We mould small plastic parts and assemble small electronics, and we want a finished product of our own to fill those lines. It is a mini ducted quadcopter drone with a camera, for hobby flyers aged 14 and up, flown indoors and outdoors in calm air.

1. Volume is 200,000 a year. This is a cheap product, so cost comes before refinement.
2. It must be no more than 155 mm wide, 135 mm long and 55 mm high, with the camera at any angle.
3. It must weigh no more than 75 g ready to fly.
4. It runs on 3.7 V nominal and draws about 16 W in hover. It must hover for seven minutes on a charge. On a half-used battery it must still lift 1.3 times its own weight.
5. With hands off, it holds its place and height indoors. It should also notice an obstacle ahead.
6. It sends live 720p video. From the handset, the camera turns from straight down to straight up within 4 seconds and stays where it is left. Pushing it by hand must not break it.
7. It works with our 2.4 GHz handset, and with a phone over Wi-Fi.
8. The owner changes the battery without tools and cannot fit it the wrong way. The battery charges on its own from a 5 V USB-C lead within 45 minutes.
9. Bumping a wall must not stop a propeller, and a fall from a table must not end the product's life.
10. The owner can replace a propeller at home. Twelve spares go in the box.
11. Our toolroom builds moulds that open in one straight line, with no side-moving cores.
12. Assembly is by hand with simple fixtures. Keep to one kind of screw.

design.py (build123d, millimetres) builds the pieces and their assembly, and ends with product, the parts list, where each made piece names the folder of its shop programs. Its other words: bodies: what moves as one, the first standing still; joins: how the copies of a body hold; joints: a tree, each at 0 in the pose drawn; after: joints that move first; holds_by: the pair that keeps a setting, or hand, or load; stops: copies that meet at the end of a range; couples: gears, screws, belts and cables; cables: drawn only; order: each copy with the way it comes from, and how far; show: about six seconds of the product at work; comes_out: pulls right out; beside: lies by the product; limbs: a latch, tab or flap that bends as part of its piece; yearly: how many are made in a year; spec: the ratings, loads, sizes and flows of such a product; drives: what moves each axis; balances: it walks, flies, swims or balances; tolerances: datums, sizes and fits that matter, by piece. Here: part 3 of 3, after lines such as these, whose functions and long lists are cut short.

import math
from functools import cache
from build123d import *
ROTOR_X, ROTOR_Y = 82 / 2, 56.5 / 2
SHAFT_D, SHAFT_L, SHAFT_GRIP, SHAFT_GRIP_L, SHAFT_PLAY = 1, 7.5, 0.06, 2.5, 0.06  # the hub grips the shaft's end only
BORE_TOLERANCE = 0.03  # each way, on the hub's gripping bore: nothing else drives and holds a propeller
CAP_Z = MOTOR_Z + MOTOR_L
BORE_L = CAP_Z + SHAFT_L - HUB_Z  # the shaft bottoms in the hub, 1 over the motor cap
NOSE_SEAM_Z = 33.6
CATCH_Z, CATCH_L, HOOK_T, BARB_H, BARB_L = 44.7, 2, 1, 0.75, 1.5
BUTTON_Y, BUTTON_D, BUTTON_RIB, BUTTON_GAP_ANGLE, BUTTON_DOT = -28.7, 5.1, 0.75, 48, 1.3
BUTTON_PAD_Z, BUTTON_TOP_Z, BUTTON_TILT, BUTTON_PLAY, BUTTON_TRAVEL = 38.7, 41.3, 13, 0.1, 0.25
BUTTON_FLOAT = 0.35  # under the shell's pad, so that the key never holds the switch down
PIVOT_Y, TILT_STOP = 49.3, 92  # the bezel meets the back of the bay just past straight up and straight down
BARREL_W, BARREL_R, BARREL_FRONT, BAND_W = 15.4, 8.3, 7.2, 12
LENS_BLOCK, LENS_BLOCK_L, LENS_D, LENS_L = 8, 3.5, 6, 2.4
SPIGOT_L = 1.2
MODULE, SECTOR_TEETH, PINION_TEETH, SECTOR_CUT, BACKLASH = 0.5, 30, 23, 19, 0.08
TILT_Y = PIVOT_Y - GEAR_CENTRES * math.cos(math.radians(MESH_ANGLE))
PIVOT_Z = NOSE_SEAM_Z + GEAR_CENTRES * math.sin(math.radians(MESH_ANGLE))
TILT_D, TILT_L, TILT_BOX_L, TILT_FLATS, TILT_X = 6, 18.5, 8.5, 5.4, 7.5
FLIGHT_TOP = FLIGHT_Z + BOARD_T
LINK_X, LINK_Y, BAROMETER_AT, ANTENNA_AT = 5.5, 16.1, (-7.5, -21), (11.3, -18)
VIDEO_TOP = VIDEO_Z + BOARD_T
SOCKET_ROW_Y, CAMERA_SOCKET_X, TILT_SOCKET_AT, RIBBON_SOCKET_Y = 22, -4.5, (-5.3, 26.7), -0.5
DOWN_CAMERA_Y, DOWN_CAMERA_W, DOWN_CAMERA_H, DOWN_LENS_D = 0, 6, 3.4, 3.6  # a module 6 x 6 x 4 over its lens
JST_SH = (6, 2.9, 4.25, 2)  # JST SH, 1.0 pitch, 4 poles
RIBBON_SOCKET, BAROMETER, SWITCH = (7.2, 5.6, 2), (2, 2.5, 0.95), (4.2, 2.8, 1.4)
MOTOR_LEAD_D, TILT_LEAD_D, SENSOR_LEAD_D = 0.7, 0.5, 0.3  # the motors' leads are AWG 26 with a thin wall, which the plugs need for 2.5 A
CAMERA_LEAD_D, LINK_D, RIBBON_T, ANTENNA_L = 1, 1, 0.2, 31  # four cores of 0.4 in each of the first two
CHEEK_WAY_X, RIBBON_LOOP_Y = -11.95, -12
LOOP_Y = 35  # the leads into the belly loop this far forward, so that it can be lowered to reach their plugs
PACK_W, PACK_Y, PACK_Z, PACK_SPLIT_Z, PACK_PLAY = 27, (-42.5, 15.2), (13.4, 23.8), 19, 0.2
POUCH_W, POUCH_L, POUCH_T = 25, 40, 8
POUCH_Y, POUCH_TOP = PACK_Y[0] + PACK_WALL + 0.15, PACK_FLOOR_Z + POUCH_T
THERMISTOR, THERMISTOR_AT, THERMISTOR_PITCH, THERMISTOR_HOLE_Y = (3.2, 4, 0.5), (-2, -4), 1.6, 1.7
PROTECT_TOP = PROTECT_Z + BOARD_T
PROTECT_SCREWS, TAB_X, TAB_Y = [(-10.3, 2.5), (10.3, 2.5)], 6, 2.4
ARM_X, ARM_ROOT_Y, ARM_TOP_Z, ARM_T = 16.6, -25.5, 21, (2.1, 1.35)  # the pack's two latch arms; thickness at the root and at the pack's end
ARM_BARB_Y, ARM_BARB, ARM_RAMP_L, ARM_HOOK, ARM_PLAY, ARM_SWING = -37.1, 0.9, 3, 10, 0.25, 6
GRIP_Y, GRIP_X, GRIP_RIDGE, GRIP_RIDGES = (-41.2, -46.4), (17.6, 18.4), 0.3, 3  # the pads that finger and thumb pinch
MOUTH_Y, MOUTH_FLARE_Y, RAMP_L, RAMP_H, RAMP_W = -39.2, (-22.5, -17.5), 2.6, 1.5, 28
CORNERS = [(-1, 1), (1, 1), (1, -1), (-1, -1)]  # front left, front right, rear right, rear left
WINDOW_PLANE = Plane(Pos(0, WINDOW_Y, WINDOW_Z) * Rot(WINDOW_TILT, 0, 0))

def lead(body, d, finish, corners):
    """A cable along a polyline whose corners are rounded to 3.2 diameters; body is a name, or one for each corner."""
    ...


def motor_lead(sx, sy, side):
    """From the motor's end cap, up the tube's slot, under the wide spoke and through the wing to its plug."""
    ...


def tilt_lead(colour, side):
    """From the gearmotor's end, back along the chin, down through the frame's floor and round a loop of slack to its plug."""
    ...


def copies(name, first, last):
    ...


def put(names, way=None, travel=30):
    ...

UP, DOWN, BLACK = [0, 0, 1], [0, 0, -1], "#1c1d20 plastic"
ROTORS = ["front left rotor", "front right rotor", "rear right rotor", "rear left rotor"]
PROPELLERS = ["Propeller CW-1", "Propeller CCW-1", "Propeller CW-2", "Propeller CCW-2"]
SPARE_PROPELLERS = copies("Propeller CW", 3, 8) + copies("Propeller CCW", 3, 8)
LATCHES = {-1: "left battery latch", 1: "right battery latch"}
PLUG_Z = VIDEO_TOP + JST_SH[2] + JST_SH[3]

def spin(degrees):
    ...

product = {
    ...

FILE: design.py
    "joins": [
        *[[motor, "Lower frame-1", "press"] for motor in copies("Motor", 1, 4)],
        *[[cap, "Lower frame-1", "snap"] for cap in copies("Motor cap", 1, 4)],
        *[[propeller, f"Motor shaft-{k}", "press"] for k, propeller in enumerate(PROPELLERS, 1)],
        ["Upper shell-1", "Lower frame-1", "press"],  # eight pins round the rings, between the screws
        ["Icon plate-1", "Upper shell-1", "snap"],
        ["Nose cover-1", "Upper shell-1", "snap"],
        ["Camera bezel-1", "Camera barrel-1", "glue"],
        ["Front camera-1", "Camera bezel-1", "glue"],
        ["Sector gear-1", "Camera barrel-1", "press"],
        ["Drag washer-1", "Camera barrel-1", "glue"],  # self-adhesive
        ["Clutch hub-1", "Tilt shaft-1", "press"],
        ["Clutch ring-1", "Clutch hub-1", "press"],
        ["Pinion-1", "Clutch ring-1", "press"],
        *[[part, "Flight board-1", "solder"] for part in [*copies("Motor socket", 1, 4), "Link socket-1", "Battery header-1", "Tact switch-1", "Barometer-1", "Antenna-1"]],
        *[[part, "Video board-1", "solder"] for part in ["Video socket-1", "Video socket-2", "Tilt socket-1", "Ribbon socket-1", "Video antenna-1", "Infrared emitter-1", "Infrared receiver-1"]],
        *[[part, "Protection board-1", "solder"] for part in ["Battery contacts-1", "USB socket-1"]],
        # The plugs hold by their friction locks
        *[[plug, socket, "press"] for plug, socket in zip(copies("Motor plug", 1, 5), [*copies("Motor socket", 1, 4), "Tilt socket-1"])],
        *[[plug, socket, "press"] for plug, socket in zip(copies("Signal plug", 1, 3), ["Link socket-1", "Video socket-1", "Video socket-2"])],
        ["Foam pad-1", "Flight board-1", "glue"],  # at its rim only, so that the barometer under it breathes
        ["Down camera-1", "Belly-1", "press"],
        ["Foam pad-2", "Down camera-1", "glue"],  # the video board squeezes it by 35 %, which keeps the camera seated
        *[[part, "Cell-1", "glue"] for part in [*copies("Cell pad", 1, 3), "Thermistor-1"]],  # self-adhesive; the case squeezes the pads by a third
    ],
    "joints": [
        *[{"name": name, "type": "hinge", "on": "frame", "moves": name, "at": [sx * ROTOR_X, sy * ROTOR_Y, CAP_Z], "axis": UP} for name, (sx, sy) in zip(ROTORS, CORNERS)],
        {"name": "camera tilt", "type": "hinge", "on": "frame", "moves": "camera", "at": [0, PIVOT_Y, PIVOT_Z], "axis": [1, 0, 0], "range": [-TILT_STOP, TILT_STOP]},
        {"name": "pinion", "type": "hinge", "on": "frame", "moves": "pinion", "at": [TILT_X, TILT_Y, NOSE_SEAM_Z], "axis": [1, 0, 0]},
        {"name": "button", "type": "slide", "on": "frame", "moves": "button", "at": [0, BUTTON_Y, BUTTON_PAD_Z], "axis": DOWN, "range": [-BUTTON_FLOAT, BUTTON_TRAVEL],
         "holds_by": ["Switch plunger-1", "Tact switch-1"]},  # the key only lies on the plunger, which doesn't rise with it
        {"name": "battery", "type": "slide", "on": "frame", "moves": "battery", "at": [0, 0, PACK_SPLIT_Z], "axis": [0, -1, 0], "range": [0, PACK_Y[1] - MOUTH_Y + RAMP_L + 1],
         "comes_out": True, "after": {name: ARM_SWING - 0.5 for name in LATCHES.values()}},
    ],
    "limbs": [{"name": name, "of": "Battery tray-1", "at": [side * (ARM_X - ARM_T[0] / 2), ARM_ROOT_Y, PACK_SPLIT_Z], "axis": [0, 0, -side], "range": [0, ARM_SWING],
               "box": [[x, y, z] for x, y, z in zip(sorted((side * (PACK_W / 2 + 0.5), side * (GRIP_X[1] + 1))), (GRIP_Y[1] - 0.5, ARM_ROOT_Y), PACK_Z)]} for side, name in LATCHES.items()],
    "stops": [
        {"joint": "camera tilt", "at": -TILT_STOP, "between": ["Camera bezel-1", "Nose chin-1"]},
        {"joint": "camera tilt", "at": TILT_STOP, "between": ["Camera bezel-1", "Nose cover-1"]},
        {"joint": "button", "at": -BUTTON_FLOAT, "between": ["Power button-1", "Upper shell-1"]},
        {"joint": "button", "at": BUTTON_TRAVEL, "between": ["Switch plunger-1", "Tact switch-1"]},
        {"joint": "battery", "at": 0, "between": ["Battery tray-1", "Belly-1"]},
    ],
    "couples": [{"follows": "pinion", "drive": "camera tilt", "ratio": -SECTOR_TEETH / PINION_TEETH, "between": ["Pinion-1", "Sector gear-1"]}],
    # A rotor lifts 16 g at 29,300 rpm and 1.35 A in hover, and 24 g at its rated torque and speed, which a half-used cell gives under load: 1.45 times the weight, 1.7 on a full cell.
    # Its peak is that of 2.5 A. The tilt's peak is what its clutch passes.
    "drives": [
        *[{"joint": name, "by": [f"Motor-{k}", f"Motor shaft-{k}"], "rated": 0.001, "peak": 0.0013, "speed": 35300 * 6, "brake": False} for k, name in enumerate(ROTORS, 1)],
        {"joint": "camera tilt", "by": ["Tilt gearmotor-1", "Tilt shaft-1"], "rated": 0.005, "peak": 0.02, "speed": 60, "brake": False},
    ],
    "tolerances": {name: {"features": [{"at": [(SHAFT_D - SHAFT_GRIP) / 2, 0, BORE_L - SHAFT_GRIP_L / 2], "size": [-BORE_TOLERANCE, BORE_TOLERANCE]}]}
                   for name in ("Propeller CW", "Propeller CCW")},
    "balances": True,
    "beside": SPARE_PROPELLERS,
    # Rails
    #   VBAT 3.7 V, 4.5 A in hover, 8.2 A at full throttle (9.3 A on a full cell): cell (14 A), tabs, protection board (cut-off at about 20 A, thermistor), blade connector, flight board.
    #   VSYS 3.7 V, 0.6 A: VBAT through the P-channel switch that the power button turns on and the controller holds on after a press of one second; icon LEDs.
    #   3V0 60 mA, flight board regulator: controller, motion sensor, barometer, radio, current amplifiers.
    #   3V3 0.4 A (0.5 A at peaks), boost converter to 4 V and regulator on the video board, which hold it down to an empty cell: Wi-Fi camera chip, both cameras, infrared pair and flight lights.
    #   VBUS 5 V, 1 A: USB-C socket and switching charger on the protection board, 1.2 A into the cell in about 35 minutes. The thermistor on the cell stops it when cold or hot.
    # Rotor motors, 1.9 A each: one low-side power transistor, a diode and a shunt each; two AWG 26 leads under the wide spoke to a 2.5 A plug, all four with plus on pin 1.
    #   The controller reads each shunt in mid-pulse through an amplifier of gain 50, keeps the motor within 2.5 A, and cuts it at a jam, which would draw 6.2 A.
    # Tilt gearmotor, 0.04 A, 0.25 A stalled: H-bridge on the video board, pulsed to a third; two leads down through the frame's floor.
    # Front camera: high-speed USB on a four-core lead through the left pivot. Down camera: SPI on its ribbon, which loops round the board's edge to a socket on top.
    # Obstacle sensor: infrared emitter and receiver on the video board, looking forward. Link between the boards: VSYS, ground and a serial pair, pin to pin; the pair crosses on the flight board.
    # Stop: at the power button the controller lets VSYS drop, and the gates' pull-downs cut all four motors. Pulling the pack is the only hard cut.
    # There are no brakes and no encoders: gearing and drag washer hold the camera, and the clutch slips at its stops.
    "cables": [
        *[motor_lead(sx, sy, side) for sx, sy in CORNERS for side in (-1, 1)],
        tilt_lead("red", 0.6),
        tilt_lead("blue", -0.6),
        lead([*["camera"] * 3, *["frame"] * 8], CAMERA_LEAD_D, "black plastic", [
            (2.5, PIVOT_Y + BARREL_FRONT - SPIGOT_L - LENS_BLOCK_L, PIVOT_Z), (2.5, PIVOT_Y - 2, PIVOT_Z), (-5, PIVOT_Y, PIVOT_Z), (CHEEK_WAY_X, PIVOT_Y, PIVOT_Z), (CHEEK_WAY_X, 32, PIVOT_Z),
            (CAMERA_SOCKET_X, SOCKET_ROW_Y, PIVOT_Z), (CAMERA_SOCKET_X, SOCKET_ROW_Y, 22.2), (-10.8, LOOP_Y, 21.8), (-0.6, LOOP_Y, 20.5),
            (CAMERA_SOCKET_X, SOCKET_ROW_Y, 17.6), (CAMERA_SOCKET_X, SOCKET_ROW_Y, PLUG_Z)]),
        lead("frame", LINK_D, "grey plastic", [
            (LINK_X, LINK_Y + JST_SH[3], FLIGHT_TOP + JST_SH[1] / 2), (LINK_X, SOCKET_ROW_Y, FLIGHT_TOP + JST_SH[1] / 2), (LINK_X, SOCKET_ROW_Y, 21.8), (11.5, LOOP_Y, 21),
            (1, LOOP_Y, 19), (LINK_X, SOCKET_ROW_Y, 18), (LINK_X, SOCKET_ROW_Y, PLUG_Z)]),
        lead("frame", RIBBON_T, "orange plastic", [
            (0, DOWN_CAMERA_Y - DOWN_CAMERA_W / 2, 5.2), (0, RIBBON_LOOP_Y, 5.2), (0, RIBBON_LOOP_Y, VIDEO_TOP + 1), (0, RIBBON_SOCKET_Y - RIBBON_SOCKET[1] / 2, VIDEO_TOP + 1)]),
        *[lead("battery", RIBBON_T, "nickel", [(x, POUCH_Y + POUCH_L, POUCH_TOP - 0.5), (x, TAB_Y, POUCH_TOP - 0.5), (x, TAB_Y, PROTECT_TOP)]) for x in (-TAB_X, TAB_X)],
        *[lead("battery", SENSOR_LEAD_D, "white plastic", [(THERMISTOR_AT[0] + side * THERMISTOR_PITCH / 2, y, z) for y, z in (
            (THERMISTOR_AT[1] + THERMISTOR[1] / 2, POUCH_TOP + THERMISTOR[2] / 2), (THERMISTOR_HOLE_Y, POUCH_TOP + THERMISTOR[2] / 2), (THERMISTOR_HOLE_Y, PROTECT_TOP))]) for side in (-1, 1)],
    ],
    "order": [
        {"group": "flight board", "steps": [
            put("Flight board-1"), put([*copies("Motor socket", 1, 4), "Link socket-1", "Barometer-1", "Antenna-1"], UP), put(["Tact switch-1", "Switch plunger-1"], UP),
            put("Battery header-1", DOWN), put("Foam pad-1", UP)]},
        {"group": "chassis", "steps": [
            put("Lower frame-1"),
            *[put([f"Motor-{k}", f"Motor shaft-{k}"], UP) for k in range(1, 5)],
            put("@flight board", UP),
            put(copies("Screw", 1, 3), UP),
            *[{"put": [f"Motor plug-{k}"], "path": [[4 * sx, 0, 0], [0, 0, 20]]} for k, (sx, sy) in enumerate(CORNERS, 1)],
            {"put": ["Signal plug-1"], "path": [[0, 4, 0], [0, 0, 20]]}]},
        put("Upper shell-1"),
        put("Icon plate-1", [round(v, 3) for v in WINDOW_PLANE.z_dir]),
        # From here on the shell lies on its back in a nest: the button stays in its slots, and every screw goes in downward
        put("Power button-1", DOWN),
        put("@chassis", DOWN),
        put(copies("Screw", 4, 5), DOWN),
        {"group": "lens", "steps": [put("Camera bezel-1"), put("Front camera-1", [0, -1, 0])]},
        {"group": "clutch", "steps": [put("Clutch hub-1"), put("Clutch ring-1", [-1, 0, 0]), put("Pinion-1", [-1, 0, 0])]},
        {"group": "tilt drive", "steps": [put(["Tilt gearmotor-1", "Tilt shaft-1"]), put("@clutch", [1, 0, 0])]},
        {"group": "camera", "steps": [put("Camera barrel-1"), put("@lens", [0, 1, 0]), put("Drag washer-1", [-1, 0, 0]), put("Sector gear-1", [1, 0, 0]),
                                      put("@tilt drive", [0, TILT_Y - PIVOT_Y, NOSE_SEAM_Z - PIVOT_Z])]},
        {"group": "nose", "steps": [put("Nose chin-1"), put("@camera", UP), put("Nose cover-1", UP), put(copies("Screw", 6, 7), DOWN)]},
        {"put": ["@nose"], "path": [[0, CATCH_L + BARB_L + 0.3, 0], [0, 0, 30]]},
        put(copies("Screw", 8, 9), DOWN),
        {"group": "video board", "steps": [put("Video board-1"), put(["Video socket-1", "Video socket-2", "Tilt socket-1", "Ribbon socket-1", "Video antenna-1"], UP),
                                           put(["Infrared emitter-1", "Infrared receiver-1"], DOWN)]},
        {"group": "belly", "steps": [put("Belly-1"), put("Down camera-1", UP), put("Foam pad-2", UP), put("@video board", UP), put(copies("Screw", 10, 11), UP),
                                     put(["Signal plug-2", "Signal plug-3", "Motor plug-5"], UP)]},
        put("@belly", DOWN),
        put(copies("Screw", 12, 15), DOWN),
        # The craft stands on its feet again
        put(copies("Motor cap", 1, 4), UP),
        put(PROPELLERS, UP),
        {"group": "protection board", "steps": [put("Protection board-1"), put(["Battery contacts-1", "USB socket-1"], UP)]},
        {"group": "cell", "steps": [put("Cell-1"), put("Cell pad-1", [0, 1, 0]), put([*copies("Cell pad", 2, 3), "Thermistor-1"], UP)]},
        {"group": "pack", "steps": [put("Battery tray-1"), put("@cell", UP), put("@protection board", UP), put("Battery lid-1", UP), put(copies("Screw", 16, 18), DOWN)]},
        put("@pack", [0, -1, 0], 70),
        *[put(spare, UP) for spare in SPARE_PROPELLERS],
    ],
    "show": [
        {"move": {"button": BUTTON_TRAVEL}, "seconds": 0.3},
        {"move": {"button": 0}, "light": True, "seconds": 0.3},
        {"move": {**spin(1080), "camera tilt": -90}, "seconds": 1.5, "steady": True},
        {"move": {**spin(3240), "camera tilt": 90}, "seconds": 3, "steady": True},
        {"move": {**spin(4320), "camera tilt": 0}, "seconds": 1.5, "steady": True},
    ],
    "spec": {"size": [140, None, 47], "grams": 68, "volts": 3.7, "watts": 16, "run_hours": 0.12},
}
